**Walk-behind vacuum lifting robot for windows and glass panes**

**Who needs it**
- Plant-hire firms and glazing contractors. Panes have outgrown what a crew can carry, and cranes cannot reach inside a building.
- Hired machines get rough use by strangers. Wearing parts must be standard items that any dealer stocks.

**What it must do**
- One operator lifts, carries and sets a 350 kg pane held close in, and a 140 kg pane 0.9 m ahead of the base.
- Pane centre reaches 2.0 m above the floor with 350 kg, and 2.5 m with 140 kg.
- Smallest pane: 0.7 × 0.7 m.
- Swings the pane through at least 160° about a level axis, for flat stacks, racks and sloping façades. Turns it fully in its own plane.
- Final placing, with the base and the main lift still: 150 mm up and down, 80 mm sideways.
- Travels at 6 km/h empty and climbs a 1:12 ramp with 350 kg.
- Sets 20 panes per charge. Charges from a 230 V, 16 A site socket.

**Limits**
- Parked: 2.1 m long, 1.4 m wide, 2.0 m high. Mass 800 kg at most.
- Anything taken off by hand for transport: under 30 kg.
- Must be lashed down in a van.

**Safety**
- EN 13155, building sites: after a failure in one part of the vacuum system, the rest holds twice the pane's weight, or a second means secures the pane.
- Without power, the pane stays held for five minutes and can be lowered.

**Environment**
- Outdoors: rain, mud, boards over soft ground.

**Volume and cost**
- 150 a year. Mid-priced: buyers compare prices, but pay for uptime.

**Maker**
- A lifting-equipment firm with cutting, bending, machining, welding, painting and assembly. Suppliers cover castings, mouldings, forgings, plating, hydraulics and electronics.

The designer's answer:

## What a pane ahead of the wheels asks

The pane hangs in front of the front axle, so tipping governs everything. With the boom in, the cup faces stand 735 mm ahead of the axle: 350 × 0.735 = 257 kg m. Tilting the head forward moves the pane's centre out by up to another 100 mm.

The second load is grip. An upright pane hangs on friction alone. Twice 350 kg at -0.6 bar and a friction of 0.5 needs 229,000 mm² of cup.

## Choices weighed

| Question | Option | At the brief's limits | Result |
|---|---|---|---|
| Reach and height | Single-stage mast | Rails near 2.5 m tall | Breaks the 2.0 m parked height |
| | Two-stage mast | Folds low enough, but needs a separate reach carriage | Two mechanisms for one job |
| | Legs under the pane | Must reach about 0.9 m ahead | They hit the wall first |
| | Telescopic boom and counterweight | One pivot and 600 mm of stroke | Chosen |
| Head tilt | Cylinder on a plain crank | 2.5 kN m from 50 kN needs 50 mm of lever; 80° off centre, that is a 288 mm crank | Too large for the nose |
| | Rockers and couplers | At least about 80 mm of lever through 180° | Chosen |
| Cups | Four of 390 mm | One circuit holds twice 350 kg, but two side by side span 780 mm | Misses the 0.7 m pane |
| | Four of 280 mm | Fit a pane of about 0.61 m | Chosen, with a penalty below |

## Counterweight and wheels

Eight ballast plates of 25 kg and four fixed tail weights of 16.6 kg make 267 kg, 1.04 m behind the front axle. With 59 kg of batteries at 0.58 m they return 312 kg m. Chassis and steering raise the estimated margin to 1.5 with the pane upright and 1.33 at the worst tilt. A tail one plate shorter would return 275 kg m and leave 1.2 there, too little for a static test at 1.25 times the load. Each plate has a hand slot and can be lifted out by hand.

A transaxle drives twin 400 mm wheels, which spread the load on soft ground. With a pane near the tipping limit they carry almost all of 1006 kg; the axle is rated at 1200 kg. The 1:12 ramp asks 1006 × 9.81 / 12 = 820 N, and rolling resistance comes on top. The drive gives 550 N steadily, 1100 N for ten minutes and 1900 N at peak.

The rear wheels steer by tiller, and their axle is a load pin. Below 900 N the load can only be drawn in or shifted sideways; an override key also frees lowering and tilting.

Two swing-out stabilisers end in rollers about 12 mm above a level floor. If one pair of front wheels drops into a hole, a roller 1.13 m from the other pair's outer wheel takes up to 9.9 × 0.42 / 1.13 = 3.7 kN, or about 3.9 kN with the pane shifted sideways, and the 40 × 40 × 4 arm sees about 260 MPa at its lock pin's hole.

## Lifting and reaching

The 50 mm lift cylinder gives 41 kN at 210 bar. Its lever is 318 mm with the boom level but only 190 mm at the lowest boom angle, and that end governs. There it gives 7.9 kN m; 350 kg at the worst tilt asks 5.35, and boom and head about 1.45.

The outer tube is 120 × 80 × 5. Ahead of its cheeks it carries about 6.4 kN m, or 110 MPa. The inner tube is 100 × 60 × 5 and runs on polyamide pads. Mitred tube ends keep the loaded pads 246 mm apart at full reach. Pushing out there takes an estimated 11 kN; the cylinder gives 12.6 kN at its 100 bar relief.

## Half a turn of the head

The tilt cylinder pushes a knee that hangs on two rockers. Two couplers lead from the knee to the foot of the slide. Upright, 49.9 kN becomes 43 kN in the couplers, on a 105 mm lever: 4.5 kN m. The pane and head ask 2.5 kN m at worst, and about 3.9 is available at the forward end. The nose and coupler bosses are turned, so rolled-plate tolerance does not set the head's side play.

## The last millimetres

- **Up and down, 200 mm:** two 30 mm rods and a cylinder giving 8.0 kN. Pane and carriage weigh about 4 kN, and the bushes drag about 1.8 kN.
- **Sideways, ±50 mm:** two 25 mm rods and a Tr16 × 4 screw, self-locking with its worm motor. The rods, 210 mm apart, carry about 7 kN each, so friction at 0.1 is about 1.4 kN; the drive is rated at 2.0 kN.
- **In-plane turn:** by hand on two tapered roller bearings, with a spring plunger every 30°.

## Holding the glass

At -0.6 bar each cup pulls 58,100 mm² × 0.06 = 3.49 kN. Four at a friction of 0.5 hold 2.0 times 350 kg. Each of two circuits has its own pump, tank and check valve, and serves two diagonal cups. One circuit alone therefore holds twice only 175 kg.

## Pieces, materials and processes

At 150 a year, cutting and welding need jigs but no dies.

| Family | Material | Process and what it asks |
|---|---|---|
| Sills, keels, cheeks, nose plates, links, slide, sling plates | S355, mostly 6–15 mm | Laser-cut; pivot holes reamed after any welding |
| Column, booms, cup frame | S355 tube | Sawn, drilled in jigs |
| Bosses, sleeves, bearing housings | S355 | Turned; bush and bearing seats bored after welding |
| Rear box, bands, tank ends | S235 | Laser-cut and bent, constant thickness |
| Ballast | S235, 25 mm | Laser-cut, galvanised |
| Pins, spindle | 42CrMo4 | Turned, zinc plated |
| Guide rods | Hardened, chromed shafting | Sawn, tapped in the soft core |
| Hood | ASA | Vacuum formed; sides lean in 2.6° to leave the tool |
| Pads, rollers | PA6 | Milled, turned |
| Cup plates, wheel spacers | Aluminium 6061-T6 | Turned |
| Control board | FR4 | Etched, components soldered on |

Cylinders, power pack, transaxle, wheels, pumps, bearings, wrapped bushes, pendant and traction controller are bought. The oil and vacuum manifolds are special blocks to be ordered to drawing.

## Hoses and leads

Four oil hoses, two vacuum hoses and one lead follow the telescope through a drag chain of 55 mm bend radius. Its bend travels half the stroke. Beyond it, hoses hang in loops to the head. A rotary union behind the hollow spindle feeds two vacuum tubes that pass through it, so the frame turns endlessly.

## Building and servicing it

1. Weld and coat the frames; press in bushes and bearings.
2. Fit charger, control box, fork, rear wheels and ballast, then transaxle, front wheels and stabilisers.
3. Fit switchgear, vacuum plant, power pack, lift cylinder and tiller.
4. Build the boom on a bench and pin it on, then the links and the head.
5. Add crossbeam, uprights and cups, then batteries and hood; the pendant goes on last.

Six screws free the hood, which lifts and slides off forward. The batteries then come out sideways.

## Against the brief

- **350 kg close in:** not shown yet, to be proved by test. Powered lifting machines are statically tested at 1.25 times their load. The eighth plate and the longer tail weights add 312 - 275 = 37 kg m; on 350 × 0.835 = 292 that lifts the margin at the worst tilt from 1.2 to 1.33. That is only 6% over the test load, on estimated weights, so the finished machine must be weighed before the tail is settled.
- **140 kg at 0.9 m:** met by calculation, 155 kg at 1.06 m.
- **Height:** met, 2.30 m with 350 kg and 2.79 m with 155 kg.
- **Smallest pane:** met, about 0.61 m square.
- **Swing and turn:** met, 180° and endless.
- **Final placing:** met, 200 mm and 100 mm.
- **Travel:** 6 km/h met. Pull on the ramp met for ten minutes if rolling takes no more than 1100 - 820 = 280 N; that drag and stability there to be tested.
- **20 panes per charge:** to be tested. Ninety seconds of pumping at 83 A is 2.1 Ah a pane, or 42 of about 76 Ah usable.
- **230 V charging:** met, built-in charger and inlet.
- **Parked size:** met, 1.90 × 1.25 × 1.80 m with the boom in and the fine lift down.
- **Mass:** met on an estimate of 656 kg, to be weighed.
- **Hand-lifted parts:** met, 25 kg.
- **Lashing:** met. The bumper has two 30 mm eyes, and the rear box has one in each side, as a strap would otherwise have to pass round the chassis there. Braking at 0.8 g asks 656 × 9.81 × 0.8 / 2 = 2.6 kN of each rear eye, or 3.6 kN along a strap at 45°. On edges of 2 × 14 × 6 mm that is 22 MPa.
- **EN 13155:** met by vacuum alone only to 175 kg, and only on dry glass with a friction of 0.5; above that with slings, to be tested. Rain lowers the friction, so it must be measured on wet glass and the limit for wet panes worked out from it. Heavier panes must also be slung to the crossbeam. This is the price of cups that fit small panes. Four slings rated at 1 t must come with the machine, with shackles for the two 10 mm plates welded round the crossbeam. Two slings pass under the pane's lower edge; a pane that is to be turned in its plane needs all four, two each way. If one plate bears all of 2 × 350 = 700 kg, the crossbeam sees 6.9 × 0.105 = 0.72 kN m, or about 75 MPa, and a plate pulled along the beam about 220 MPa. The anchor points must still be proved to bear 700 kg at every tilt without a lasting bend, on a stand, as the machine itself would tip.
- **Five minutes without power:** to be tested. Lowering is met, by a cable-pulled valve.
- **Outdoor use:** sealed bearings and enclosures chosen; to be tested.
- **Standard wearing parts:** missed. Bearings, bushes and wheels are standard, and the boom pads are plain drilled plates that a dealer can cut from 5 mm polyamide strip and face to fit. But the stabiliser rollers are our own, and the bought cup seals are glued to our own plates. Bought cups with changeable seals and at least 58,100 mm² each, and catalogue rollers for 3.9 kN, must replace them. The cups' height and thread then have to be matched to the stems.
- **Cost:** not costed. Suppliers' prices and shop hours must be added up and compared with rival machines before release.

Three weak spots remain. Half out, the chart allows 220 kg, the load pin stops the lift from about 275 kg, and 355 kg would tip the machine. To stop overloads between 220 and 275 kg, the pin's limit must rise as the boom goes out, which needs a reach sensor and a load pin that reports its load, not one that only switches at a set load. The pin's limit of 900 N allows for the 37 × 9.81 / 0.90 = 400 N that the eighth plate and the longer tail weights put on the rear axle; at 500 N the lift would stop only from about 310 kg. The lift cylinder has only about 15% in hand at the lowest boom angle; pin friction and oil pressure losses must be reckoned there before its bore is settled. The stabilisers' rollers stand 0.3 m behind the front axle, so with a full load they may not stop the machine from tipping forward into a hole. They must swing out level with that axle, on arms that pass round the twin wheels, and the arms' stress be worked out anew. The model below still lacks these arms, the reach sensor, the reporting load pin, the slings and shackles, the bought cups and the catalogue rollers; all must be made before it is released.

design.py (build123d, millimetres) builds the pieces and their assembly, and ends with product, the parts list, where each made piece names the folder of its shop programs. Part 1 of 5:

FILE: design.py
"""Walk-behind vacuum glazing robot for 350 kg. Origin on the floor under the front axle; the tiller is at +x, the left side at -y."""
from functools import cache
from math import acos, atan2, cos, degrees, dist, exp, hypot, radians, sin, sqrt, tan

from build123d import *


# ---- Chassis
HALF, SILL_T = 222, 10                     # half the body's width; sill plate
INNER = HALF - SILL_T
EDGE_BREAK = 0.4                           # on the cut edges of large plates and tubes that a hand meets; the small ones are tumbled
FRONT, BULKHEAD_X, BULKHEAD_T, REAR = -262, 932, 8, 1160
SILL_Z, SILL_SLOPE, SILL_DEPTH = 210, 0.15, 105
TOOLING_D, SILL_TOOLING = 6.6, ((-140, 160), (140, 160))  # tooling holes hold a plate while its edges are chamfered; the sill's lie behind the tyre
EYE_D, LASHING_EYES, BOX_EYE = 30, ((-130, 175), (130, 175)), (30, 307)  # in the bumper, and in the rear box's sides
BAND_X, BAND_T, DRAFT = 910, 4, 2.6        # the band closes the hood's rear edge; the sides lean in by DRAFT
CREASE_Z, TOP_Z, TOP_HALF = 612, 788, 126
BOX_T, BOX_TOP, BOX_FLOOR_Z, BOX_FLOOR_T = 6, 590, 335, 10
CAP_T, TAB_T, WING_T = 4, 6, 16            # caps; the hood's tabs; the ballast's wing bolts
BEAM, BEAM_WALL, BEAM_AT = 60, 5, (530, 255)  # the cross tube that carries the keels
FRONT_TUBE, FRONT_TUBE_WALL, FRONT_TUBE_X = 50, 4, 262  # ties the stabilisers together
TRAY_Z, TRAY_T, TRAY_X = 200, 6, (90, 498)
KEEL_IN, KEEL_T, KEEL_TOOLING = 21, 12, (118, 260)  # its tooling hole, from the lift cylinder's foot
COLUMN, COLUMN_WALL, COLUMN_FOOT, COLUMN_TOP = 70, 5, 285, 1174
HOOD_WALL, HOOD_BASE, HOOD_TOP_HALF = 2.6, 150, 122
ARCH_X, ARCH_REACH, ARCH_H = -130, 75, 42  # the hood's side swells up over each front wheel
HOOD_SLOT = ((485, 62), (485, -62), (705, -62), (705, -118))
HOOD_WINDOW, HOOD_NOTCH = ((765, 480), (885, 642)), 36  # on the right side and at the axle
HOOD_TAB, HOOD_HOLE, HOOD_SCREWS = 15.5, 8, ((215, 16), (890, 16), (894.5, 240))  # x, and height over the hood's edge
BALLAST_T, BALLAST_HALF, BALLAST_COUNT, BALLAST_RODS = 25, 212, 8, ((-92, 735), (92, 735))
BALLAST_SLOT, BALLAST_DROP = (30, 20), 2   # for the rods; on rolled tail weights (EN 10029 A) the plates stand from 2 low to 6 high
BALLAST_ROD_L = 250                        # fills its nut through eight plates at their thickest
BALLAST_TOOLING = ((-150, 70), (150, 70))  # over the plate's foot, inside the box; it also hangs by them in the zinc
TAIL_COUNT = 4                             # fixed weights under the ballast

# ---- Running gear
TYRE_D, TYRE_W, RIM_D, AXLE_Z, AXLE_D = 400, 105, 203, 200, 60
WHEEL_Y, TWIN_PITCH, DISC_T, WHEEL_PCD, WHEEL_PILOT = 290, 125, 4, 100, 60
SPACER_D, SPACER_RECESS = 124, 12          # between the twin wheels
VALVE_R, VALVE_TIP, VALVE_HOLE = 73, 46, 16  # each disc has a hole opposite its valve, for the inner twin's extension
EXTENSION_D, EXTENSION_L, VALVE_THREAD = 12, 115, 8
SADDLE_T, SADDLE_BOLTS, CLAMP_H, CLAMP_GAP = 20, 42, 54, 1
STEER_X, STEER_LOCK, REAR_D, REAR_W = 897, 90, 250, 75  # rear wheels
FORK_Z, FORK_T, FORK_IN, TONGUE_T = 270, 10, 92, 10
STEM_D, STEM_PLAY, STEM_TOP, STEER_BEARING = 30, 0.02, 873, (30, 55, 17)  # bearing 32006
CUP_GRIP, CONE_GRIP = 0.05, 0.03           # interference of the bearing seats: R7 in the housings, n6 on the spindle
CUP_LOW, CUP_HIGH, CUP_L, SHIM_T = 282.5, 802, 40, 2.5
HUB_D, HUB_TOP, CROSS_PIN_Z, DOWEL, LOCK_HOLE = 55, 875, 842, 10, 12.2
SPRING_PIN_GRIP, STOP_SLOT = 0.08, 10.8
STEM_SLOT = 14                             # lets the hub come down on the bearing as far as the chosen shim allows
TILLER, TILLER_X, TILLER_FOOT, TILLER_TOP = 40, 998, 820, 1150
TILLER_SWITCH_Z, TILLER_SWITCH_SCREWS, TILLER_LEAD_HOLE = 1000, (-24, 24), 8  # on the right side
TILLER_PIVOT, TILLER_STOP_R, TILLER_FOLD, FOOT_T, ARM_T = (994, 865), 32, 60, 5, 6
STAB_PIVOT, STAB_PITCH, STAB_ROLL, STAB_SWING = (265, 277, 200), 15, 8, 90
STAB, STAB_HEEL, STAB_LEGS, STAB_BEND, STAB_BEND_R, STAB_LOCK, LUG_T, LUG_GAP = 40, 25, (142, 250), 17, 120, 50, 8, 42
STOP_BLOCK, ROLLER_D, ROLLER_W, ROLLER_RECESS, PLUG_T = (25, 12), 80, 44, (28, 10), 15

# ---- Boom: u runs forward from the pivot, v up
PIVOT, BOOM_DIP, LIFT_RANGE = (827, 1140), 3.5, (-24, 55)  # the cylinder's stroke ends; the lower one keeps the tilt linkage off the hood at any extension and tilt
OUTER_H, OUTER_W, INNER_H, INNER_W, BOOM_WALL, BOOM_MITRE = 120, 80, 100, 60, 5, 20
OUTER_U, INNER_U = (75, 925), (378, 1298)  # the front ends lie between the nose plates
MOUTH_MITRE, NOSE_MITRE = 35, 12           # both tubes reach furthest at the bottom
STROKE, EXTENDED = 600, 310
CHEEK_T, NOSE_IN, NOSE_T = 15, 42, 10
LINK_BOSS_L, LINK_PLAY = 110, 0.5          # the turned bosses of nose and coupler stand proud of the rolled plates (102 to 108.4 across) and set the head's side play
LINK_SHIM, EYE_W = (28, 3), 81             # the shims inside the rockers are chosen to suit; the cylinders' eyes go between the narrowest plates
LIFT_FOOT, LIFT_EYE = (642, 242), (292, -192)
TELE_FOOT, TELE_EYE = (138, 90), (1198, 90)
TILT_PIN, ROCKER_PIN, KNEE, TILT_FOOT = (1338, -50), (1245, 74), (1360, -160), (567, -106)
TILT_RANGE, ROCKER_IN, ROCKER_T, ROCKER_B, ROCKER_SAG, COUPLER_IN, COUPLER_T = (-135, 45), LINK_BOSS_L / 2 + LINK_PLAY, 15, 44, 72, 42, 10
ROCKER_HOLE = 16                           # the rockers are clamped against the shoulders of their pins
PAD_L, PAD_W, PAD_T, PAD_PITCH = 60, 48, 4.8, 32  # the pads are faced to suit each pair of tubes, for 0.2 of play
MOUTH_PLATE_T, MOUTH_GAP = 8, 4            # the gap lies between mouth and nose spacers with the boom in
MOUTH_PAD_HOLE, REAR_PAD_HOLE = 10.2, (5.5, 12.8)
REAR_PAD_U, MOUTH_PAD_U = (396, 420, 432, 420), (846, 870, 932, 870)  # top, right, bottom, left
CHAIN_Y, CHAIN_W, CHAIN_H, CHAIN_V, CHAIN_R = -107, 56, 40, 25, 55  # with the boom in, the chain's bend lies beside the left rocker and its washer
CHAIN_U, CHAIN_END_U, CHAIN_PITCH = (90, 578, 900), 705, 44  # the bend travels half the stroke, and at full reach it still lies ahead of the end link
RISER_Y = -94                              # the chain's hoses leave the hood's slot nearer the column, and splay out as they climb
SHELF_U, SHELF_T, CHAIN_SCREW_U = (175, 575), 4, (195, CHAIN_END_U + 20)
BRACKET_U, BRACKET_SCREWS = (700, 785), ((715, -40), (769, -40))
MANIFOLD_U, MANIFOLD_SCREWS, MANIFOLD_EAR = (587, 627), ((596, -36), (618, -36)), 10
PORT_PITCH, PORT_Y, PORT_DROP, FITTING_L = 22, -74, 50, 34  # room for nuts of 17 across flats; the outlets lie under the inlets
BIG_PIN, PIN, PIN_PLAY, PIN_HEAD, PIN_THREAD = 25, 20, 0.04, 9, 16  # pins f7 in H7; heads so much larger
PIN_FLAT, KEEPER, KEEPER_GAP = 1, (10, 30, 5), 0.3  # a flat on the head, so far outside the shank, lies against a welded keeper
EYE_GROOVE = (16, 6.4)                     # diameter and width, for the set screw in the cylinder's eye
WASHER_D, WASHER_T, WASHER_SINK = 36, 5, 17.92  # countersunk for ISO 10642 M8
BUSH_L, LINK_BUSH_L, GUIDE_BUSH_L, BUSH_WALLS, GUIDE_BUSH_WALLS = 25, 10, 30, 3, 4  # wrapped bushes ISO 3547
BOSS_D, BOSS_HOLE, SMALL_BOSS_D, SMALL_BOSS_HOLE = 45, 45.3, 40, 40.3

# ---- Head: f runs forward from the tilt pin, h up
COUPLER_PIN = (140, -45)
SLIDE_IN, SLIDE_T, SLIDE_F, SLIDE_H = 84, 10, (35, 99), (-160, 633)
GUIDE_D, GUIDE_F, GUIDE_Y, GUIDE_L, FOOT_PLATE_T, TOP_PLATE_T = 30, 82, 55, 620, 15, 12
GUIDE_SHIM = 1                             # chosen to suit the welded slide
FINE_F, FINE_EYE_H, FINE_RANGE = 68, 778, (-120, 80)
SLEEVE_D, SLEEVE_BORE, SLEEVE_L, SLEEVE_H, GUIDE_THREAD = 45, 32, 220, 132, 26
HUB_H, CARRIAGE_F, CARRIAGE_T, CARRIAGE_HALF = 262, 104.5, 10, 135
MAST, MAST_H = 30, (337, 818)
SHIFT, SHIFT_D, SHIFT_F, SHIFT_PITCH, SHIFT_SPAN, END_T = 50, 25, 157, 210, 200, 8
SHIFT_OUT = SHIFT_SPAN / 2 + END_T
SCREW_AT, SCREW_LEAD = (150, 314), 4       # Tr16x4
SADDLE_F, SADDLE_PLATE_T, SADDLE_W = 177, 15, 100
HOUSING_D, HOUSING_L, HUB_BEARING = 90, 92, (40, 68, 19)  # bearing 32008
HOUSING_F = SADDLE_F + SADDLE_PLATE_T
TAB_WASHER_T, KEYWAY = 1.25, (7, 17, 17)   # MB8; its keyway's width, floor radius and length
FLANGE_D, FLANGE_F, FLANGE_T, FLANGE_PCD, FLANGE_BOLTS = 120, 301, 12, 100, (45, 90, 135, 225, 270, 315)
DISC_D, INDEX_T, INDEX_R, INDEX_COUNT, INDEX_HOLE, PLUNGER_LIFT, PLUNGER_LUG_T = 176, 8, 74, 12, 16.5, 10, 20

# ---- Cup frame
CROSSBEAM, CROSSBEAM_L, CROSS_SLEEVE, CROSS_SLEEVE_L = 50, 1220, 60, 130
BEAM_HOLE, BEAM_SCREWS = 22, (-54, 54)     # for the hoses and their manifold
UPRIGHT, UPRIGHT_L, UPRIGHT_Y, HOLDER, HOLDER_L = 35, 1250, 520, 42, 70
SLING_PLATE, SLING_HOLE, SLING_AT = (66, 170, 10), (22, 60), 100  # round the crossbeam, clear of its sleeves at their innermost setting
SET_HOLE, BEAM_SETTINGS, UPRIGHT_SETTINGS = 7.5, range(200, 521, 80), range(160, 561, 80)  # the clamp screws' dog points go into these holes
CUP_D, CUP_RISE, CUP_TRAVEL, GUIDE_TUBE_D, GUIDE_TUBE_L = 280, 320, 15, 32, 80
RIB_RADII, RIB_W, CHANNEL_COUNT = range(18, 99, 16), 7, 6  # the cup's pad bears the glass on ribs
SEAL_T = 1.5                               # bonded seal between stem and cup
STEM_L, STEM_SHANK, STEM_BORE, STEM_RELIEF, SPRING = 144, 20, 20.1, 13.2, (31, 3, 8, 82)  # spring: outside, wire, coils, free length

# ---- Plant under the hood
BATTERY, BATTERY_X, BATTERY_Y, BATTERY_Z, BATTERY_TRAY_T, HOLD_X, HOLD_T = (306, 168, 215), 584, 118.5, 289, 4, 515, 6
BATTERY_ROOM = 5                           # to each flange, for cases 2 over size and the bends' radius
TANK_D, TANK_WALL, TANK_L, TANK_X, TANK_PITCH, TANK_Z, TANK_END_T, TANK_PORTS = 90, 3, 240, 188, 96, 372, 6, 20
PUMP_Y, PACK_X = 60, 355
PANEL_Y, PANEL_T, GAUGES, ISOLATOR = 168, 3, ((792, 556), (792, 504)), (852, 530)
INLET, LOWERING_KNOB, SOUNDER, EARTH_STUD = (785, 618), (825, 606), (865, 618), (768, 588)
CASE, CASE_WALL, CASE_AT, CASE_LUGS, LID_SCREWS = (154, 260, 86), 3, (-123, 468), (45, 139), (71, 135)  # the board's sealed box
BOARD, BOARD_T, BOARD_CORNER, BOARD_HOLES, BOARD_HOLE, BOARD_RISE = (136, 236), 1.6, 3, (62, 112), 4.3, 12
BOARD_PLUGS = {"pendant": (28, 92), "valves": (-30, 92), "supply": (-55, -97), "shift": (-41, -98), "pack": (-29, -98), "drive": (-13, -98), "guard": (8, -98), "circuit 1": (32, -98), "circuit 2": (54, -98)}
ENTRY_FRAME, ENTRY_CUT, ENTRY_SCREWS = (120, 58, 17), (86, 36), (51.5, 16)  # a split frame under the box, on the cut-out of a size 16B industrial connector, which every plug passes
ENTRY_Z, GROMMET_PITCH, LEAD_PITCH = 55, 21, 9
GROMMETS = {  # by column and row, for one lead or for four: each lead's diameter, its plug and its place along it
    (0, 1): {"pendant": (8, "pendant", 0)}, (0, 0): {"shift": (7, "shift", 0)}, (3, 1): {"valves": (10, "valves", 0)}, (3, 0): {},
    (1, 1): {"load pin": (5, "guard", -7), "controller": (5, "drive", 3), "pack": (5, "pack", 0), "stop": (5, "guard", 0)},
    (1, 0): {"contactor": (4, "drive", -3), "plus": (4, "supply", -2), "sounder": (4, "guard", 7), "minus": (4, "supply", 2)},
    **{(2, k - 1): {f"{unit} {k}": (4, f"circuit {k}", 4.2 * n - 6.3) for n, unit in enumerate(("switch", "pump", "warning", "release"))} for k in (1, 2)}}
PENDANT_POST, PENDANT_Y = (817, 900), 85   # a finger's room beside the boom's cheek
STATION, STATION_AT, STATION_SCREWS, STATION_PITCH = (68, 120, 53), (660, 945), (-45, 45), 56  # the stop button and the override key, beside the pendant
CORD_AT, CORD_R, CORD_PITCH, CORD_TURNS = (700, 256, 430), 30, 10, 20  # the coiled cord hangs on the right flank
CONTROLLER_AT, CONTROLLER_H, CONTACTOR_AT, FUSE_AT = (128, 412), 60, (72, 520), (100, 668)
CHARGER, CHARGER_X = (74, 240, 70), 459
CHARGER_SCREWS = [(CHARGER_X + x, y) for x in (-25, 25) for y in (-105, 105)]


# ---- Outlines and features that many pieces share
def sill_top(x):
    return SILL_Z + SILL_SLOPE * x


def polar(radius, angle, about=(0, 0)):
    return about[0] + radius * cos(radians(angle)), about[1] + radius * sin(radians(angle))


def joined(arcs):
    """A face from its corners' edges in order: (start, middle, end), with no middle at a sharp corner."""
    edges = []
    for (a, middle, b), after in zip(arcs, arcs[1:] + arcs[:1]):
        if middle is not None:
            edges.append(Edge.make_three_point_arc(a, middle, b))
        if (after[0] - b).length > 1e-6:
            edges.append(Edge.make_line(b, after[0]))
    face = Face(Wire(edges))
    return face if face.normal_at().Z > 0 else -face


def rounded(*corners):
    """A polygon whose corners are (x, y) or (x, y, radius)."""
    points, arcs = [Vector(*c[:2]) for c in corners], []
    for k, (corner, p) in enumerate(zip(corners, points)):
        if len(corner) < 3:
            arcs.append((p, None, p))
            continue
        back, ahead = (points[k - 1] - p).normalized(), (points[(k + 1) % len(points)] - p).normalized()
        half, radius = acos(back.dot(ahead)) / 2, corner[2]
        arcs.append((p + back * radius / tan(half), p + (back + ahead).normalized() * radius * (1 / sin(half) - 1), p + ahead * radius / tan(half)))
    return joined(arcs)


def belted(*circles):
    """The outline of a belt laid anticlockwise round circles (x, y, radius); a negative radius bends it inward."""
    ways = [atan2(b[1] - a[1], b[0] - a[0]) - acos((a[2] - b[2]) / dist(a[:2], b[:2])) for a, b in zip(circles, circles[1:] + circles[:1])]
    arcs = []
    for k, (x, y, radius) in enumerate(circles):
        first, last = degrees(ways[k - 1]), degrees(ways[k])
        turn = (last - first) % 360 if radius > 0 else -((first - last) % 360)
        a, middle, b = (Vector(*polar(radius, first + turn * share, (x, y))) for share in (0, 0.5, 1))
        arcs.append((a, middle if radius else None, b))
    return joined(arcs)


def both_sides(*corners):
    """Corners of the right half, followed by their mirror images."""
    return [*corners, *((-c[0], *c[1:]) for c in corners[::-1])]


def folded(path, thickness, radius):
    """The section of a bent strip: path is one of its faces, and the metal lies to the left of it."""
    points = [Vector(*p) for p in path]
    normals = [Vector(0, 0, 1).cross(b - a).normalized() for a, b in zip(points, points[1:])]
    near, far = [path[0]], [tuple(points[0] + normals[0] * thickness)[:2]]
    for p, m, n in zip(points[1:], normals, normals[1:]):
        left = m.cross(n).Z > 0
        near.append((p.X, p.Y, radius + thickness * left))
        far.append((*tuple(p + (m + n) * thickness / (1 + m.dot(n)))[:2], radius + thickness * (not left)))
    return rounded(*near, path[-1], tuple(points[-1] + normals[-1] * thickness)[:2], *far[::-1])


def tube_section(width, height, wall, radius):
    with BuildSketch(mode=Mode.PRIVATE) as section:
        RectangleRounded(width, height, radius)
        RectangleRounded(width - 2 * wall, height - 2 * wall, radius - wall, mode=Mode.SUBTRACT)
    return section.sketch


def half_section(*corners):
    """What a turned piece is revolved from: corners (radius, z), or (radius, z, chamfer)."""
    points, out = [Vector(c[0], 0, c[1]) for c in corners], []
    for k, (corner, p) in enumerate(zip(corners, points)):
        out += [p + (q - p).normalized() * corner[2] for q in (points[k - 1], points[(k + 1) % len(points)])] if len(corner) > 2 else [p]
    return Face(Wire.make_polygon(out))


def ring_section(outside, bore, length, edge=0.5):
    return half_section((bore / 2, 0, edge), (outside / 2, 0, edge), (outside / 2, length, edge), (bore / 2, length, edge))


def at(origin, z=(0, 0, 1), x=None):
    """The place whose z points the given way."""
    return Plane(origin, z_dir=z, x_dir=x or ((1, 0, 0) if abs(Vector(z).normalized().X) < 0.9 else (0, 1, 0))).location


def holes(diameter, *places):
    """Holes right through, along z or along the z of each place."""
    with Locations(*places):
        Cylinder(diameter / 2, 3000, mode=Mode.SUBTRACT)


def bores(diameter, depth, *places):
    """Holes down from each place."""
    with Locations(*places):
        Cylinder(diameter / 2, depth, align=(Align.CENTER, Align.CENTER, Align.MAX), mode=Mode.SUBTRACT)


PITCH = {3: 0.5, 4: 0.7, 5: 0.8, 6: 1, 8: 1.25, 10: 1.5, 12: 1.75, 16: 2}


def tapped(size, depth, *places):
    """Blind threads, drilled three pitches deeper."""
    bores(size, depth, *places)
    bores(round(size - PITCH[size], 1), depth + 3 * PITCH[size], *places)


def rod(diameter, start, end, mode=Mode.ADD):
    start, end = Vector(start), Vector(end)
    with Locations(at((start + end) / 2, end - start, None if min(map(abs, end - start)) < 1e-9 and sum(abs(v) > 1e-9 for v in end - start) == 1 else tuple((end - start).cross(Vector(0.3, 0.5, 0.8))))):
        Cylinder(diameter / 2, (end - start).length, mode=mode)


def block(x, y, z, radius=0, mode=Mode.ADD):
    """A box between the given limits, its upright edges rounded."""
    corners = [(x[i], y[k], radius)[:3 if radius else 2] for i, k in ((0, 0), (1, 0), (1, 1), (0, 1))]
    extrude(rounded(*corners).moved(Pos(0, 0, z[0])), z[1] - z[0], mode=mode)


def hexagon(flats, z0, z1, centre=(0, 0), mode=Mode.ADD):
    extrude(rounded(*(polar(flats / sqrt(3), 60 * k, centre) for k in range(6))).moved(Pos(0, 0, z0)), z1 - z0, mode=mode)


# ---- Frames that pieces are placed in
SIDE = Plane.XZ.location                   # x and z of the product; thickness toward -y
ACROSS = Plane.YZ.location                 # y and z of the product; thickness toward +x
BOOM = at((PIVOT[0], 0, PIVOT[1]), (0, 1, 0), (-cos(radians(BOOM_DIP)), 0, -sin(radians(BOOM_DIP))))
HEAD = at((BOOM * Pos(*TILT_PIN)).position, (0, 1, 0), (-1, 0, 0))
UP, FORWARD = Rot(-90, 0, 0), Rot(0, 90, 0)  # turn a piece's z to v or h, and to u or f
HUB = HEAD * Pos(0, HUB_H) * FORWARD       # z forward along the spindle, y up, x to the left
BEAM_F = FLANGE_F + INDEX_T + FLANGE_T + CROSSBEAM / 2
FRAME = HEAD * Pos(BEAM_F, HUB_H)
STAB_FRAMES = [Pos(STAB_PIVOT[0], s * STAB_PIVOT[1], STAB_PIVOT[2]) * Rot(0, -STAB_PITCH, 0) * Rot(-s * STAB_ROLL, 0, 0) for s in (-1, 1)]
COUPLER_END = tuple((BOOM.inverse() * HEAD * Pos(*COUPLER_PIN)).position)[:2]
LIFT_TOP = tuple((SIDE.inverse() * BOOM * Pos(*LIFT_EYE)).position)[:2]
LEAN = tan(radians(DRAFT))
BAND_PATH = ((HALF, sill_top(BAND_X) + 0.2), (HALF - LEAN * (CREASE_Z - sill_top(BAND_X)), CREASE_Z), (177, 706), (TOP_HALF, TOP_Z), (62, TOP_Z))


def about(centre, *corners):
    """Corners seen from a piece's own origin."""
    return [(c[0] - centre[0], c[1] - centre[1], *c[2:]) for c in corners]


# ---- Chassis pieces
def make_sill():
    with BuildPart() as sill:
        extrude(rounded((FRONT, 118), (130, 118, 300), (BULKHEAD_X, sill_top(BULKHEAD_X) - SILL_DEPTH + 20), (BULKHEAD_X, sill_top(BAND_X)), (BAND_X, sill_top(BAND_X)), (FRONT, sill_top(FRONT))), SILL_T)
        extrude(belted((0, AXLE_Z, AXLE_D / 2 + 2), (0, AXLE_Z + 50, AXLE_D / 2 + 2)), SILL_T, mode=Mode.SUBTRACT)
        holes(TOOLING_D, *SILL_TOOLING)
    return sill.part


def make_bumper():
    with BuildPart() as bumper:
        extrude(rounded(*both_sides((HALF, 112, 8), (HALF - 2, 232, 20), (HOOD_TOP_HALF, 268, 100))), SILL_T)
        holes(EYE_D, *LASHING_EYES)
    return bumper.part


def make_cross_tube():
    with BuildPart() as tube:
        extrude(tube_section(BEAM, BEAM, BEAM_WALL, 8), INNER, both=True)
        bores(11, BEAM_WALL + 1, at((HOLD_X - BEAM_AT[0], BEAM / 2, 0), (0, 1, 0)))  # under the battery rod's nut
    return tube.part


def make_front_tube():
    with BuildPart() as tube:
        extrude(tube_section(FRONT_TUBE, FRONT_TUBE, FRONT_TUBE_WALL, 6), INNER, both=True)
        bores(6, FRONT_TUBE_WALL + 1, at((0, -FRONT_TUBE / 2, 0), (0, -1, 0)))  # vent and drain
    return tube.part


TANK_SCREWS = [(TANK_X + x, y) for y in (-152, 152) for x in (-25, 25)]
PUMP_SCREWS = [(TANK_X + x, y + side) for y in (-PUMP_Y, PUMP_Y) for x, side in ((-25, -38), (25, 38))]
PACK_SCREWS = [(PACK_X + x, y) for x in (-35, 35) for y in (-25, 25)]


def make_floor_tray():
    with BuildPart() as tray:
        block(TRAY_X, (-INNER, INNER), (0, TRAY_T))
        holes(6, *TANK_SCREWS, *PUMP_SCREWS)
        holes(9, *PACK_SCREWS)
        holes(6.6, *CHARGER_SCREWS)
        holes(20, (TRAY_X[0] + 30, 0))  # drain
    return tray.part


def make_battery_tray():
    half, lip, bend = BATTERY[0] / 2 + BATTERY_ROOM, INNER - KEEL_IN - KEEL_T - BATTERY_TRAY_T, 4
    with BuildPart() as tray:
        extrude(folded([(half, 35), (half, 0), (-half, 0), (-half, 35)], BATTERY_TRAY_T, bend), lip - bend)
        extrude(Plane.YZ * folded([(0, lip - 20), (0, lip), (24, lip)], BATTERY_TRAY_T, bend), half - 14, both=True)
    return tray.part


def make_keel():
    face = PIVOT[0] - COLUMN / 2
    start = BEAM_AT[0] + BEAM / 2
    with BuildPart() as keel:
        extrude(rounded(*about(LIFT_FOOT, (start, 205), (750, 205, 40), (776, COLUMN_FOOT, 12), (face, COLUMN_FOOT), (face, 950), (face - 6, 950),
                               (678, 270, 12), (608, 270, 10), (598, 294, 6), (start, 294, 6))), KEEL_T)
        holes(BIG_PIN, (0, 0))
        holes(TOOLING_D, KEEL_TOOLING)
    return keel.part


def make_column():
    with BuildPart() as column:
        extrude(tube_section(COLUMN, COLUMN, COLUMN_WALL, 6), COLUMN_TOP - COLUMN_FOOT)
        holes(BOSS_HOLE, at((0, 0, PIVOT[1] - COLUMN_FOOT), (0, 1, 0)))
    return column.part


def make_column_cap():
    with BuildPart() as cap:
        block((-32, 32), (-32, 32), (0, CAP_T), 4)
    return cap.part


def bushed_tube(outside, seat, length):
    with BuildPart() as tube:
        revolve(ring_section(outside, seat, length), Axis.Z)
    return tube.part


def make_pivot_boss():
    return bushed_tube(BOSS_D, BIG_PIN + BUSH_WALLS, OUTER_W - 1)


def make_tie_plate():
    with BuildPart() as tie:
        extrude(rounded((0, 0, 10), (BULKHEAD_X - PIVOT[0], 0), (BULKHEAD_X - PIVOT[0], 385), (0, 385, 10)), BULKHEAD_T)
        holes(50, (50, 290))  # cable way
    return tie.part


CORNERS = [(x, y) for x in (-1, 1) for y in (-1, 1)]
BOARD_SCREWS, LUG_SCREWS, CORNER_SCREWS = ([(x * half[0], y * half[1]) for x, y in CORNERS] for half in (BOARD_HOLES, CASE_LUGS, LID_SCREWS))
CASE_SCREWS = [(CASE_AT[0] + y, CASE_AT[1] + z) for y, z in LUG_SCREWS]
CONTROLLER_SCREWS = [(CONTROLLER_AT[0] + y, CONTROLLER_AT[1] + z) for y in (-66, 66) for z in (-40, 40)]
SWITCHGEAR_SCREWS = [(p[0], p[1] + z) for p in (CONTACTOR_AT, FUSE_AT) for z in (-42, 42)]


def make_bulkhead():
    with BuildPart() as bulkhead:
        extrude(rounded(*both_sides((130, FORK_Z + 3), (150, 265), (HALF, 265), (HALF, BOX_TOP), (BAND_PATH[1][0], CREASE_Z + 4, 20), (*BAND_PATH[2], 40), (*BAND_PATH[3], 10))), BULKHEAD_T)
        holes(18, *BALLAST_RODS)
        holes(6, *CONTROLLER_SCREWS, *SWITCHGEAR_SCREWS, *CASE_SCREWS)
    return bulkhead.part


def bent_band():
    with BuildPart() as band:
        extrude(folded(about(BAND_PATH[0], *BAND_PATH), BAND_T, 6), BULKHEAD_X - BAND_X)
    return band.part


def band_rim(band, z):
    """The edges of the band's outer face, on one side."""
    outside = Wire.make_polygon([(*p, z) for p in about(BAND_PATH[0], *BAND_PATH)], close=False)
    return [edge for edge in band.edges() if outside.distance_to(edge @ 0.5) < BAND_T / 3]


def make_band():
    bent = bent_band()
    with BuildPart() as band:
        add(bent)
        chamfer([edge for z in (0, BULKHEAD_X - BAND_X) for edge in band_rim(band.part, z)], EDGE_BREAK)
    return band.part


BOX_L = REAR - BULKHEAD_X - BULKHEAD_T
BOX_SCREW, BALLAST_FOOT = (38, 563), BOX_FLOOR_Z + BOX_FLOOR_T + TAIL_COUNT * BALLAST_T


BOX_TIP, BOX_KNEE = (0, 265 - BOX_TOP), (BOX_L - 30, BOX_FLOOR_Z - BOX_TOP)  # the sides' lower edges rise from the one to the other


def bent_box():
    with BuildPart() as box:
        extrude(folded([(0, -HALF), (BOX_L, -HALF), (BOX_L, HALF), (0, HALF)], BOX_T, BOX_T), BOX_TIP[1])
        extrude(Plane.XZ * rounded(BOX_TIP, (BOX_L, BOX_TIP[1]), (BOX_L, BOX_KNEE[1]), BOX_KNEE), HALF, both=True, mode=Mode.SUBTRACT)
        holes(6, at((BOX_SCREW[0], 0, BOX_SCREW[1] - BOX_TOP), (0, 1, 0)))
        holes(EYE_D, at((BOX_EYE[0], 0, BOX_EYE[1] - BOX_TOP), (0, 1, 0)))
    return box.part


def make_rear_box():  # its front edges stay square, for the weld to the bulkhead
    bent = bent_box()
    with BuildPart() as box:
        add(bent)
        rims = [face for face in box.faces().filter_by(GeomType.PLANE) if abs(face.normal_at().Z) > 0.5]
        chamfer([edge for face in rims for edge in face.edges() if edge.length > BOX_T + 1], EDGE_BREAK)
    return box.part


def make_box_floor():
    half, length = HALF - BOX_T, BOX_L - BOX_T
    with BuildPart() as floor:
        extrude(rounded((0, -half), (length, -half, 8), (length, half, 8), (0, half)), BOX_FLOOR_T)
        holes(20, (length, -180), (length, 180))  # drains
    return floor.part


def make_tail_weight():
    with BuildPart() as weight:
        block((0, BALLAST_COUNT * BALLAST_T), (-BALLAST_HALF, BALLAST_HALF), (0, BALLAST_T), 12)
    return weight.part


def make_ballast_plate():
    foot = BALLAST_FOOT
    with BuildPart() as plate:
        extrude(rounded(*about((0, foot), *both_sides((BALLAST_HALF, foot, 12), (BALLAST_HALF, BOX_TOP + 2), (HALF, BOX_TOP + 2), (208, 660, 120), (TOP_HALF, TOP_Z - 3, 16)))), BALLAST_T)
        block((-58, 58), (722 - foot, 758 - foot), (0, BALLAST_T), 14, Mode.SUBTRACT)  # hand slot
        with BuildSketch(), Locations(*about((0, foot + BALLAST_DROP), *BALLAST_RODS)):
            SlotOverall(*BALLAST_SLOT, rotation=90)
        extrude(amount=BALLAST_T, mode=Mode.SUBTRACT)
        holes(TOOLING_D, *BALLAST_TOOLING)
    return plate.part


def make_ballast_wing():
    with BuildPart() as wing:
        extrude(belted((0, -27, 6), (0, 0, 14), (0, 27, 6), (0, 0, 14)), WING_T)
        holes(16, (0, 0))
    return wing.part


def make_axle_saddle():
    with BuildPart() as saddle:
        extrude(rounded((-60, -CLAMP_GAP), (-60, -55, 10), (60, -55, 10), (60, -CLAMP_GAP)), SADDLE_T)
        holes(AXLE_D, (0, 0))
        tapped(12, GUIDE_THREAD, *(at((x, -CLAMP_GAP, SADDLE_T / 2), (0, 1, 0)) for x in (-SADDLE_BOLTS, SADDLE_BOLTS)))
    return saddle.part


def make_axle_clamp():
    with BuildPart() as clamp:
        extrude(rounded((60, CLAMP_GAP), (60, CLAMP_H, 5), (-60, CLAMP_H, 5), (-60, CLAMP_GAP)), SADDLE_T)
        holes(AXLE_D, (0, 0))
        holes(13, *(at((x, 0, SADDLE_T / 2), (0, 1, 0)) for x in (-SADDLE_BOLTS, SADDLE_BOLTS)))
    return clamp.part


def make_hood_tab():
    with BuildPart() as tab:
        block((-15, 15), (-HOOD_TAB, 14), (0, TAB_T), 2)
        holes(6, (0, 0))
    return tab.part


def make_switch_panel():
    with BuildPart() as panel:
        extrude(rounded(*about(ISOLATOR, (755, 472, 8), (BULKHEAD_X, 472), (BULKHEAD_X, 648), (755, 648, 8))), PANEL_T)
        holes(40.4, *about(ISOLATOR, *GAUGES))
        holes(22.4, *about(ISOLATOR, ISOLATOR, INLET, LOWERING_KNOB, SOUNDER))
    return panel.part


def make_pendant_post():
    with BuildPart() as post:
        extrude(tube_section(TILLER, TILLER, 3, 5), PENDANT_Y - COLUMN / 2 - CAP_T)
    return post.part


def make_pendant_plate():  # for the pendant's magnet and the stop station
    (x, z), = about(PENDANT_POST, STATION_AT)
    with BuildPart() as plate:
        block((x - STATION[0] / 2 - 6, 22), (-26, 110), (0, CAP_T), 6)
        holes(4.5, *((x, z + rise) for rise in STATION_SCREWS))
    return plate.part


def make_hold_down():
    half = BATTERY_Y + BATTERY[1] / 2 - 12
    with BuildPart() as bar:
        block((-14, 14), (-half, half), (0, HOLD_T), 6)
        holes(11, (0, 0))
    return bar.part


def make_tank_tube():
    with BuildPart() as tube:
        Cylinder(TANK_D / 2, TANK_L)
        holes(TANK_D - 2 * TANK_WALL, (0, 0))
    return tube.part


def make_tank_end():
    height, half = TANK_Z - TRAY_Z, TANK_PITCH / 2 + 52
    with BuildPart() as end:
        extrude(Plane.YZ * folded([(0, height + 52), (0, 0), (48, 0)], TANK_END_T, 8), half, both=True)
        extrude(Plane.XZ * rounded((-60, 45, 12), (60, 45, 12), (60, 105, 12), (-60, 105, 12)), 10, both=True, mode=Mode.SUBTRACT)
        holes(12, *(at((x * TANK_PITCH / 2, 0, height + z * TANK_PORTS), (0, 1, 0)) for x in (-1, 1) for z in (-1, 1)))  # M12x1.5 ports
        holes(6.6, *((x - TANK_X, y - TANK_L / 2) for x, y in TANK_SCREWS if y > 0))
    return end.part


# ---- Hood: vacuum formed over a tool of its inner shape
def hood_arch(x):
    """How much of the swell over the front wheels a section has, from 0 to 1."""
    return exp(-((x - ARCH_X) / ARCH_REACH) ** 2)


def hood_corners(x):
    """Half of the inner section: foot, crease, shoulder, top edge and crown."""
    crease = CREASE_Z - 4 - 280 * (max(800 - x, 0) / 930) ** 2.2 + ARCH_H * hood_arch(x)
    top = TOP_Z - 10 - 365 * ((950 - x) / 1100) ** 1.85 - 80 * exp((FRONT - x) / 45)
    side = [Vector(x, HALF - HOOD_WALL - LEAN * (z - sill_top(x)), z) for z in (HOOD_BASE, crease)]
    edge = Vector(x, HOOD_TOP_HALF, top)
    return [*side, (side[1] + edge) / 2 + (edge - side[1]).cross(Vector(1, 0, 0)) * 0.07, edge, Vector(x, 0, top + 8), Vector(x, -HOOD_TOP_HALF, top)]


def hood_section(x, wall):
    inner, ahead = hood_corners(x), hood_corners(x + 0.5)
    normals = [(b - a).cross(Vector(1, 0, 0)).normalized() for a, b in zip(inner, inner[1:])]
    corners = []
    for k in range(5):
        m, n = normals[max(k - 1, 0)], normals[k]
        a, b = (wall * hypot(1, 2 * (ahead[k] - inner[k]).dot(way)) for way in (m, n))
        c = m.dot(n)
        corners.append(inner[k] + ((m * (a - c * b) + n * (b - c * a)) / (1 - c * c) if k else Vector(0, wall, 0)))
    (foot, crease, shoulder, edge, crown), blend = corners, 22 + 0.6 * wall
    toward = lambda p, q, length: p + (q - p).normalized() * length
    fold = 6 + 10 * hood_arch(x) + wall * tan(radians(normals[0].get_angle(normals[1])) / 2)
    spans = [(foot, toward(crease, foot, fold)), (toward(crease, foot, fold), crease, toward(crease, shoulder, fold)),
             (toward(crease, shoulder, fold), shoulder, toward(edge, shoulder, blend)), (toward(edge, shoulder, blend), edge, toward(edge, crown, blend))]
    flip = lambda p: Vector(p.X, -p.Y, p.Z)
    spans += [(spans[-1][-1], crown, flip(spans[-1][-1])), *([flip(p) for p in span[::-1]] for span in spans[::-1]), (flip(foot), foot)]
    return Wire([Edge.make_bezier(*span) if len(span) > 2 else Edge.make_line(*span) for span in spans])


HOOD_SPAN = (FRONT - 14, BAND_X + 36)


@cache
def hood_form(wall):
    return Solid.make_loft([hood_section(HOOD_SPAN[0] + (HOOD_SPAN[1] - HOOD_SPAN[0]) * (k / 31) ** 1.3, wall) for k in range(32)])


def hood_screw_place(x, rise, side):
    """On the hood's outer face: z outward, y away from the sill or band that its tab stands on."""
    return at((x, side * (HALF - LEAN * rise), sill_top(x) + rise), (-SILL_SLOPE * LEAN, side, LEAN), (-side, 0, -side * SILL_SLOPE) if rise < 100 else (0, LEAN, -side))


HOOD_SCREW_PLACES = [hood_screw_place(x, rise, side) for x, rise in HOOD_SCREWS for side in (-1, 1)]
HOOD_GAP = 1                               # at the band and at the bumper


def hood_slot():
    behind = HOOD_SPAN[1]
    return rounded((behind, HOOD_SLOT[0][1]), (*HOOD_SLOT[0], 40), (*HOOD_SLOT[1], 40), (*HOOD_SLOT[2], 20), (*HOOD_SLOT[3], 20), (behind, HOOD_SLOT[3][1]))


def hood_window():
    (x0, z0), (x1, z1) = HOOD_WINDOW
    return rounded((x0, z0, 12), (x1, z0, 12), (x1, z1, 12), (x0, z1, 12))


def make_hood():
    with BuildPart() as hood:
        add(hood_form(HOOD_WALL))
        add(hood_form(0), mode=Mode.SUBTRACT)
        start, end = FRONT + HOOD_GAP, BAND_X - HOOD_GAP
        extrude(Plane.XZ * rounded((start, sill_top(start)), (end, sill_top(end)), (end, 900), (start, 900)), 300, both=True, mode=Mode.INTERSECT)
        holes(2 * HOOD_NOTCH, at((0, 0, AXLE_Z), (0, 1, 0)))
        extrude(hood_slot(), 900, mode=Mode.SUBTRACT)
        extrude(Plane.XZ * hood_window(), -300, mode=Mode.SUBTRACT)
        holes(HOOD_HOLE, *(at(place.position, (0, 1, 0)) for place in HOOD_SCREW_PLACES[::2]))
    return hood.part


# ---- Wheels, steering and stabilisers
WHEEL_BOLTS = [polar(WHEEL_PCD / 2, 45 + 90 * k) for k in range(4)]
SPACER_L = TWIN_PITCH - DISC_T


def make_wheel_spacer():
    with BuildPart() as spacer:
        revolve(half_section((WHEEL_PILOT / 2, 0, 1), (SPACER_D / 2, 0, 1), (SPACER_D / 2, SPACER_L, 1), (WHEEL_PILOT / 2 - 0.1, SPACER_L), (WHEEL_PILOT / 2 - 0.1, SPACER_L + DISC_T, 0.5),
                             (20, SPACER_L + DISC_T, 0.5), (20, SPACER_RECESS), (WHEEL_PILOT / 2, SPACER_RECESS)), Axis.Z)
        holes(13, *WHEEL_BOLTS)
    return spacer.part


def make_fork():
    drop, out = FORK_Z - REAR_D / 2, FORK_IN + FORK_T
    with BuildPart() as fork:
        extrude(Plane.YZ * folded([(out, -drop - 30), (out, 0), (-out, 0), (-out, -drop - 30)], FORK_T, 15), 50, both=True)
        extrude(Plane.XZ * belted((0, -drop, 26), (50, -45, 0), (50, 0, 0), (-50, 0, 0), (-50, -45, 0)), out, both=True, mode=Mode.INTERSECT)
        holes(STEM_D + 0.2, (0, 0))
        holes(PIN, at((0, 0, -drop), (0, 1, 0)))
    return fork.part


def make_stop_tongue():  # meets the bulkhead at full lock
    half = BULKHEAD_X - STEER_X
    with BuildPart() as tongue:
        extrude(belted((0, 0, 27), (-40, half - 5, 5), (-62, half - 5, 5), (-62, 5 - half, 5), (-40, 5 - half, 5)), TONGUE_T)
        holes(STEM_D + 0.2, (0, 0))
    return tongue.part


STEM_FOOT = FORK_Z - FORK_T


def make_steering_stem():
    with BuildPart() as stem:
        Cylinder((STEM_D - STEM_PLAY) / 2, STEM_TOP - STEM_FOOT, align=(Align.CENTER, Align.CENTER, Align.MIN))
        tapped(8, 20, (0, 0, STEM_TOP - STEM_FOOT))
        with BuildSketch(Plane.YZ), Locations((0, CROSS_PIN_Z - STEM_FOOT)):
            SlotOverall(STEM_SLOT, DOWEL, rotation=90)
        extrude(amount=STEM_D, both=True, mode=Mode.SUBTRACT)
    return stem.part


def make_steering_cup():
    seat, width = (STEER_BEARING[1] - CUP_GRIP) / 2, STEER_BEARING[2]
    with BuildPart() as cup:
        revolve(half_section((seat, 0, 0.8), (COLUMN / 2, 0, 0.8), (COLUMN / 2, CUP_L, 0.8), (24, CUP_L, 0.5), (24, width), (seat, width)), Axis.Z)
    return cup.part


def make_tiller_hub():
    length, bore = HUB_TOP - CUP_HIGH, (STEM_D + PIN_PLAY) / 2
    with BuildPart() as hub:
        revolve(half_section((bore, 0, 0.5), (20, 0, 0.5), (20, 4), (HUB_D / 2, 4, 1), (HUB_D / 2, length, 1), (bore, length, 0.5)), Axis.Z)
        holes(DOWEL, at((0, 0, CROSS_PIN_Z - CUP_HIGH), (1, 0, 0)))
    return hub.part


def make_tiller_arm():
    slack = degrees((STOP_SLOT - DOWEL - SPRING_PIN_GRIP - 0.04) / 2 / TILLER_STOP_R)
    with BuildPart() as arm:
        extrude(rounded(*about(TILLER_PIVOT, (STEER_X, 810), (1036, 810, 36), (1030, 888, 24), (945, 888, 60), (STEER_X, 868))), ARM_T)
        holes(LOCK_HOLE, (0, 0))
        with BuildSketch():
            SlotArc(Edge.make_circle(TILLER_STOP_R, start_angle=270 - TILLER_FOLD + slack, end_angle=270 - slack), STOP_SLOT)
        extrude(amount=ARM_T, mode=Mode.SUBTRACT)
    return arm.part


TILLER_HOLES = ((LOCK_HOLE, (0, 0)), (DOWEL, (0, -TILLER_STOP_R)))
FOOT_SCREWS = ((-6, 66), (12, 72))         # in the holes that set the feet on the tube for welding
TILLER_SWITCH_HOLES = [(TILLER_LEAD_HOLE if z == 0 else 4, TILLER_SWITCH_Z - TILLER_FOOT + z) for z in (0, *TILLER_SWITCH_SCREWS)]


def make_tiller_tube():
    with BuildPart() as tube:
        extrude(tube_section(TILLER, TILLER, 3, 5), TILLER_TOP - TILLER_FOOT)
        for diameter, (x, z) in TILLER_HOLES:
            holes(diameter, at((TILLER_PIVOT[0] - TILLER_X, 0, TILLER_PIVOT[1] + z - TILLER_FOOT), (0, 1, 0)))
        holes(9, at((0, 0, TILLER_TOP - TILLER_FOOT - 20), (0, 1, 0)))
        holes(6, *(at((TILLER_PIVOT[0] + x - TILLER_X, 0, TILLER_PIVOT[1] + z - TILLER_FOOT), (0, 1, 0)) for x, z in FOOT_SCREWS))
        for diameter, z in TILLER_SWITCH_HOLES:
            bores(diameter, 4, at((0, TILLER / 2, z), (0, 1, 0)))
    return tube.part


def make_tiller_foot():
    with BuildPart() as foot:
        extrude(rounded((-26, -48, 12), (28, -48, 14), (40, -12, 20), (66, -2, 5), (28, 40, 40), (28, 86, 6), (-26, 86, 6)), FOOT_T)
        for diameter, place in TILLER_HOLES:
            holes(diameter, place)
        holes(6.6, *FOOT_SCREWS)
    return foot.part


STAB_HOLES = ((0, PIN + 0.2), (STAB_LOCK, 12.5))


def make_stabiliser_arm():
    first, second = STAB_LEGS
    with BuildPart() as arm:
        with BuildLine(Plane.XZ) as path:
            leg = Line((-STAB_HEEL, 0), (first, 0))
            knee = JernArc(leg @ 1, leg % 1, STAB_BEND_R, -STAB_BEND)
            PolarLine((first + STAB_BEND_R * sin(radians(STAB_BEND)), STAB_BEND_R * (cos(radians(STAB_BEND)) - 1)), second, -STAB_BEND)
        sweep(Plane.YZ.offset(-STAB_HEEL) * tube_section(STAB, STAB, 4, 6), path.wire())
        for x, diameter in STAB_HOLES:
            holes(diameter, (x, 0))
    return arm.part


STAB_TIP = Pos(STAB_LEGS[0], 0, -STAB_BEND_R) * Rot(0, STAB_BEND, 0) * Pos(STAB_LEGS[1], 0, STAB_BEND_R) * Rot(0, 90, 0)


def stabiliser_lug(low):
    """A lug whose lower face lies so far along the pivot; its square-cornered edge stands on the sill."""
    reach = (STAB_PIVOT[1] - HALF + low * sin(radians(STAB_ROLL))) / cos(radians(STAB_ROLL))
    with BuildPart() as lug:
        extrude(rounded((-38, reach), (-38, -72, 8), (22, -72, 20), (72, -22, 20), (72, reach)), LUG_T)
        holes(PIN, (0, 0))
        holes(LOCK_HOLE, (STAB_LOCK, 0), (0, -STAB_LOCK))
    return lug.part


def make_upper_lug():
    return stabiliser_lug(LUG_GAP / 2)


def make_lower_lug():
    return stabiliser_lug(-LUG_GAP / 2 - LUG_T)


def make_stop_block():
    with BuildPart() as stop:
        Box(*STOP_BLOCK, LUG_GAP)
    return stop.part


def make_arm_plug():
    with BuildPart() as plug:
        block((-STAB / 2 + 1, STAB / 2 - 1), (-STAB / 2 + 1, STAB / 2 - 1), (0, PLUG_T), 5)
        holes(12, (0, 0))
    return plug.part


def make_roller():
    with BuildPart() as roller:
        revolve(rounded((8.25, 0), (ROLLER_D / 2, 0, 10), (ROLLER_D / 2, ROLLER_W, 10), (8.25, ROLLER_W)).rotate(Axis.X, 90), Axis.Z)
        bores(*ROLLER_RECESS, (0, 0, ROLLER_W))  # for the screw's head
    return roller.part


# ---- Pins: headed, with a washer and a countersunk screw at the tail
def headed_pin(diameter, length, kept=False, high=4):
    shank, head = (diameter - PIN_PLAY) / 2, (diameter + PIN_HEAD) / 2
    with BuildPart() as pin:
        revolve(half_section((0, 0), (shank, 0, 1), (shank, length), (head, length), (head, length + high, 1), (0, length + high)), Axis.Z)
        tapped(8, PIN_THREAD, at((0, 0, 0), (0, 0, -1)))
        if kept:
            block((diameter / 2 + PIN_FLAT, head + 1), (-head, head), (length - 1, length + high + 1), mode=Mode.SUBTRACT)
    return pin.part


def make_pin_keeper():
    with BuildPart() as keeper:
        Box(*KEEPER)
    return keeper.part


BOOM_W, NOSE_W, ROCKER_W, SLIDE_W = OUTER_W + 2 * CHEEK_T, 2 * (NOSE_IN + NOSE_T), 2 * (ROCKER_IN + ROCKER_T), 2 * (SLIDE_IN + SLIDE_T)
KEEL_W, LUG_W, FORK_W, MAST_W = 2 * (KEEL_IN + KEEL_T), LUG_GAP + 2 * LUG_T, 2 * (FORK_IN + FORK_T), MAST + 12


def make_boom_pin():
    return headed_pin(BIG_PIN, BOOM_W, kept=True)


def make_foot_pin():
    return headed_pin(BIG_PIN, KEEL_W, kept=True)


def make_cylinder_pin():
    return headed_pin(PIN, NOSE_W, kept=True)


def make_eye_pin():  # flush, so that the rockers pass it
    shank, floor, half = (PIN - PIN_PLAY) / 2, EYE_GROOVE[0] / 2, NOSE_W / 2 - 0.5
    side = [(floor, EYE_GROOVE[1] / 2), (shank, EYE_GROOVE[1] / 2), (shank, half, 1), (0, half)]
    with BuildPart() as pin:
        revolve(half_section(*side, *((c[0], -c[1], *c[2:]) for c in side[::-1])), Axis.Z)
    return pin.part

def make_rocker_pin():
    shank, seat, end = (PIN - PIN_PLAY) / 2, (ROCKER_HOLE - PIN_PLAY) / 2, ROCKER_IN + ROCKER_T - 0.2
    half = [(shank, ROCKER_IN, 0.5), (seat, ROCKER_IN), (seat, end, 0.5), (0, end)]
    with BuildPart() as pin:
        revolve(half_section(*half, *((c[0], -c[1], *c[2:]) for c in half[::-1])), Axis.Z)
        tapped(8, PIN_THREAD, at((0, 0, end)), at((0, 0, -end), (0, 0, -1)))
    return pin.part


def make_tilt_pin():
    return headed_pin(BIG_PIN, SLIDE_W, kept=True)


def make_mast_pin():
    return headed_pin(PIN, MAST_W)


def make_stabiliser_pin():
    return headed_pin(PIN, LUG_W)


def make_rear_axle():  # a load pin, with its amplifier in the head
    return headed_pin(PIN, FORK_W, kept=True, high=26)


def make_pin_washer():
    with BuildPart() as washer:
        revolve(half_section((4.5, 0), (WASHER_D / 2, 0), (WASHER_D / 2, WASHER_T, 1), (WASHER_SINK / 2, WASHER_T), (4.5, WASHER_T + 4.5 - WASHER_SINK / 2)), Axis.Z)
    return washer.part


# ---- Boom pieces: tubes lie along x, with v as y
def boom_tube(height, width, length, radius, front_mitre):
    extrude(Plane.YZ.offset(-height) * tube_section(height, width, BOOM_WALL, radius), length + 2 * height)
    split(bisect_by=Plane((0, 0, 0), z_dir=(*polar(1, BOOM_MITRE), 0)))
    split(bisect_by=Plane((length, 0, 0), z_dir=(*polar(-1, front_mitre), 0)))


def mouth_u(v):
    return OUTER_U[1] - v * tan(radians(MOUTH_MITRE))


def round_the_boom(us, height, width):
    """A place on each of a tube's faces, z outward: top, right, bottom, left."""
    return [Pos(u, 0, 0) * Rot(90 * k - 90, 0, 0) * Pos(0, 0, (width if k % 2 else height) / 2) for k, u in enumerate(us)]


PAD_SCREWS = (Pos(-PAD_PITCH / 2, 0), Pos(PAD_PITCH / 2, 0))


def make_outer_boom():
    with BuildPart() as boom:
        boom_tube(OUTER_H, OUTER_W, OUTER_U[1] - OUTER_U[0], 8, MOUTH_MITRE)
        fillet(boom.edges().filter_by(Axis.X, reverse=True), EDGE_BREAK)
        bores(10, BOOM_WALL + 1, *(face * screw for face in round_the_boom([u - OUTER_U[0] for u in MOUTH_PAD_U], OUTER_H, OUTER_W) for screw in PAD_SCREWS))
    return boom.part


def make_inner_boom():
    with BuildPart() as boom:
        boom_tube(INNER_H, INNER_W, INNER_U[1] - INNER_U[0], 6, NOSE_MITRE)
        bores(5, BOOM_WALL + 1, *(face * screw for face in round_the_boom([u - INNER_U[0] for u in REAR_PAD_U], INNER_H, INNER_W) for screw in PAD_SCREWS))
    return boom.part


def make_mouth_pad():
    with BuildPart() as pad:
        block((-PAD_L / 2, PAD_L / 2), (-PAD_W / 2, PAD_W / 2), (0, PAD_T), 5)
        holes(MOUTH_PAD_HOLE, *PAD_SCREWS)
    return pad.part


def make_mouth_plate():  # backs the wall under the lower pad
    with BuildPart() as plate:
        block((-46, PAD_L / 2 + 2), (2 - OUTER_W / 2, OUTER_W / 2 - 2), (0, MOUTH_PLATE_T), 5)
        holes(13, *PAD_SCREWS)
    return plate.part


def make_rear_pad():
    with BuildPart() as pad:
        block((-PAD_L / 2, PAD_L / 2), (-PAD_W / 2, PAD_W / 2), (0, PAD_T), 5)
        with Locations(*(screw * Pos(0, 0, PAD_T) for screw in PAD_SCREWS)):
            CounterSinkHole(REAR_PAD_HOLE[0] / 2, REAR_PAD_HOLE[1] / 2, counter_sink_angle=90)
    return pad.part


def make_boom_cheek():
    with BuildPart() as cheek:
        extrude(belted((0, 2, 42), (100, -118, 28), (*LIFT_EYE, 30), (204, -72, -36), (*TELE_FOOT, 25), (92, 96, 22)), CHEEK_T)
        holes(BIG_PIN, (0, 0), LIFT_EYE)
        holes(PIN, TELE_FOOT)
    return cheek.part


SHELF_SCREWS = [(CHAIN_SCREW_U[0] - SHELF_U[0], -CHAIN_Y - OUTER_W / 2 + y) for y in (-13, 13)]
SHELF_TOOLING = (360, -CHAIN_Y - OUTER_W / 2)  # under the chain


def make_chain_shelf():
    length, width = SHELF_U[1] - SHELF_U[0], -CHAIN_Y - OUTER_W / 2 + CHAIN_W / 2
    with BuildPart() as shelf:
        extrude(rounded((0, 0), (length, 0), (length, width, 15), (0, width, 6)), SHELF_T)
        holes(4.5, *SHELF_SCREWS)
        holes(TOOLING_D, SHELF_TOOLING)
    return shelf.part


def make_nose_plate():
    with BuildPart() as plate:
        extrude(belted(*about(TILT_PIN, (*TILT_PIN, 34), (1372, 62, -80), (*ROCKER_PIN, 22), (*TELE_EYE, 22), (1138, TELE_EYE[1], 22), (1091, 80, -22), (1062, 44, 14), (1028, 15, -20), (600, -35, 30),
                              (*TILT_FOOT, 24), (690, -155, -60), (1080, -51, 40), (1268, -126, -60))), NOSE_T)
        holes(BOSS_HOLE, (0, 0))
        holes(PIN + BUSH_WALLS, *about(TILT_PIN, ROCKER_PIN))
        holes(PIN, *about(TILT_PIN, TELE_EYE, TILT_FOOT))
        holes(8, *about(TILT_PIN, *BRACKET_SCREWS))
        holes(6, *about(TILT_PIN, *MANIFOLD_SCREWS))
    return plate.part
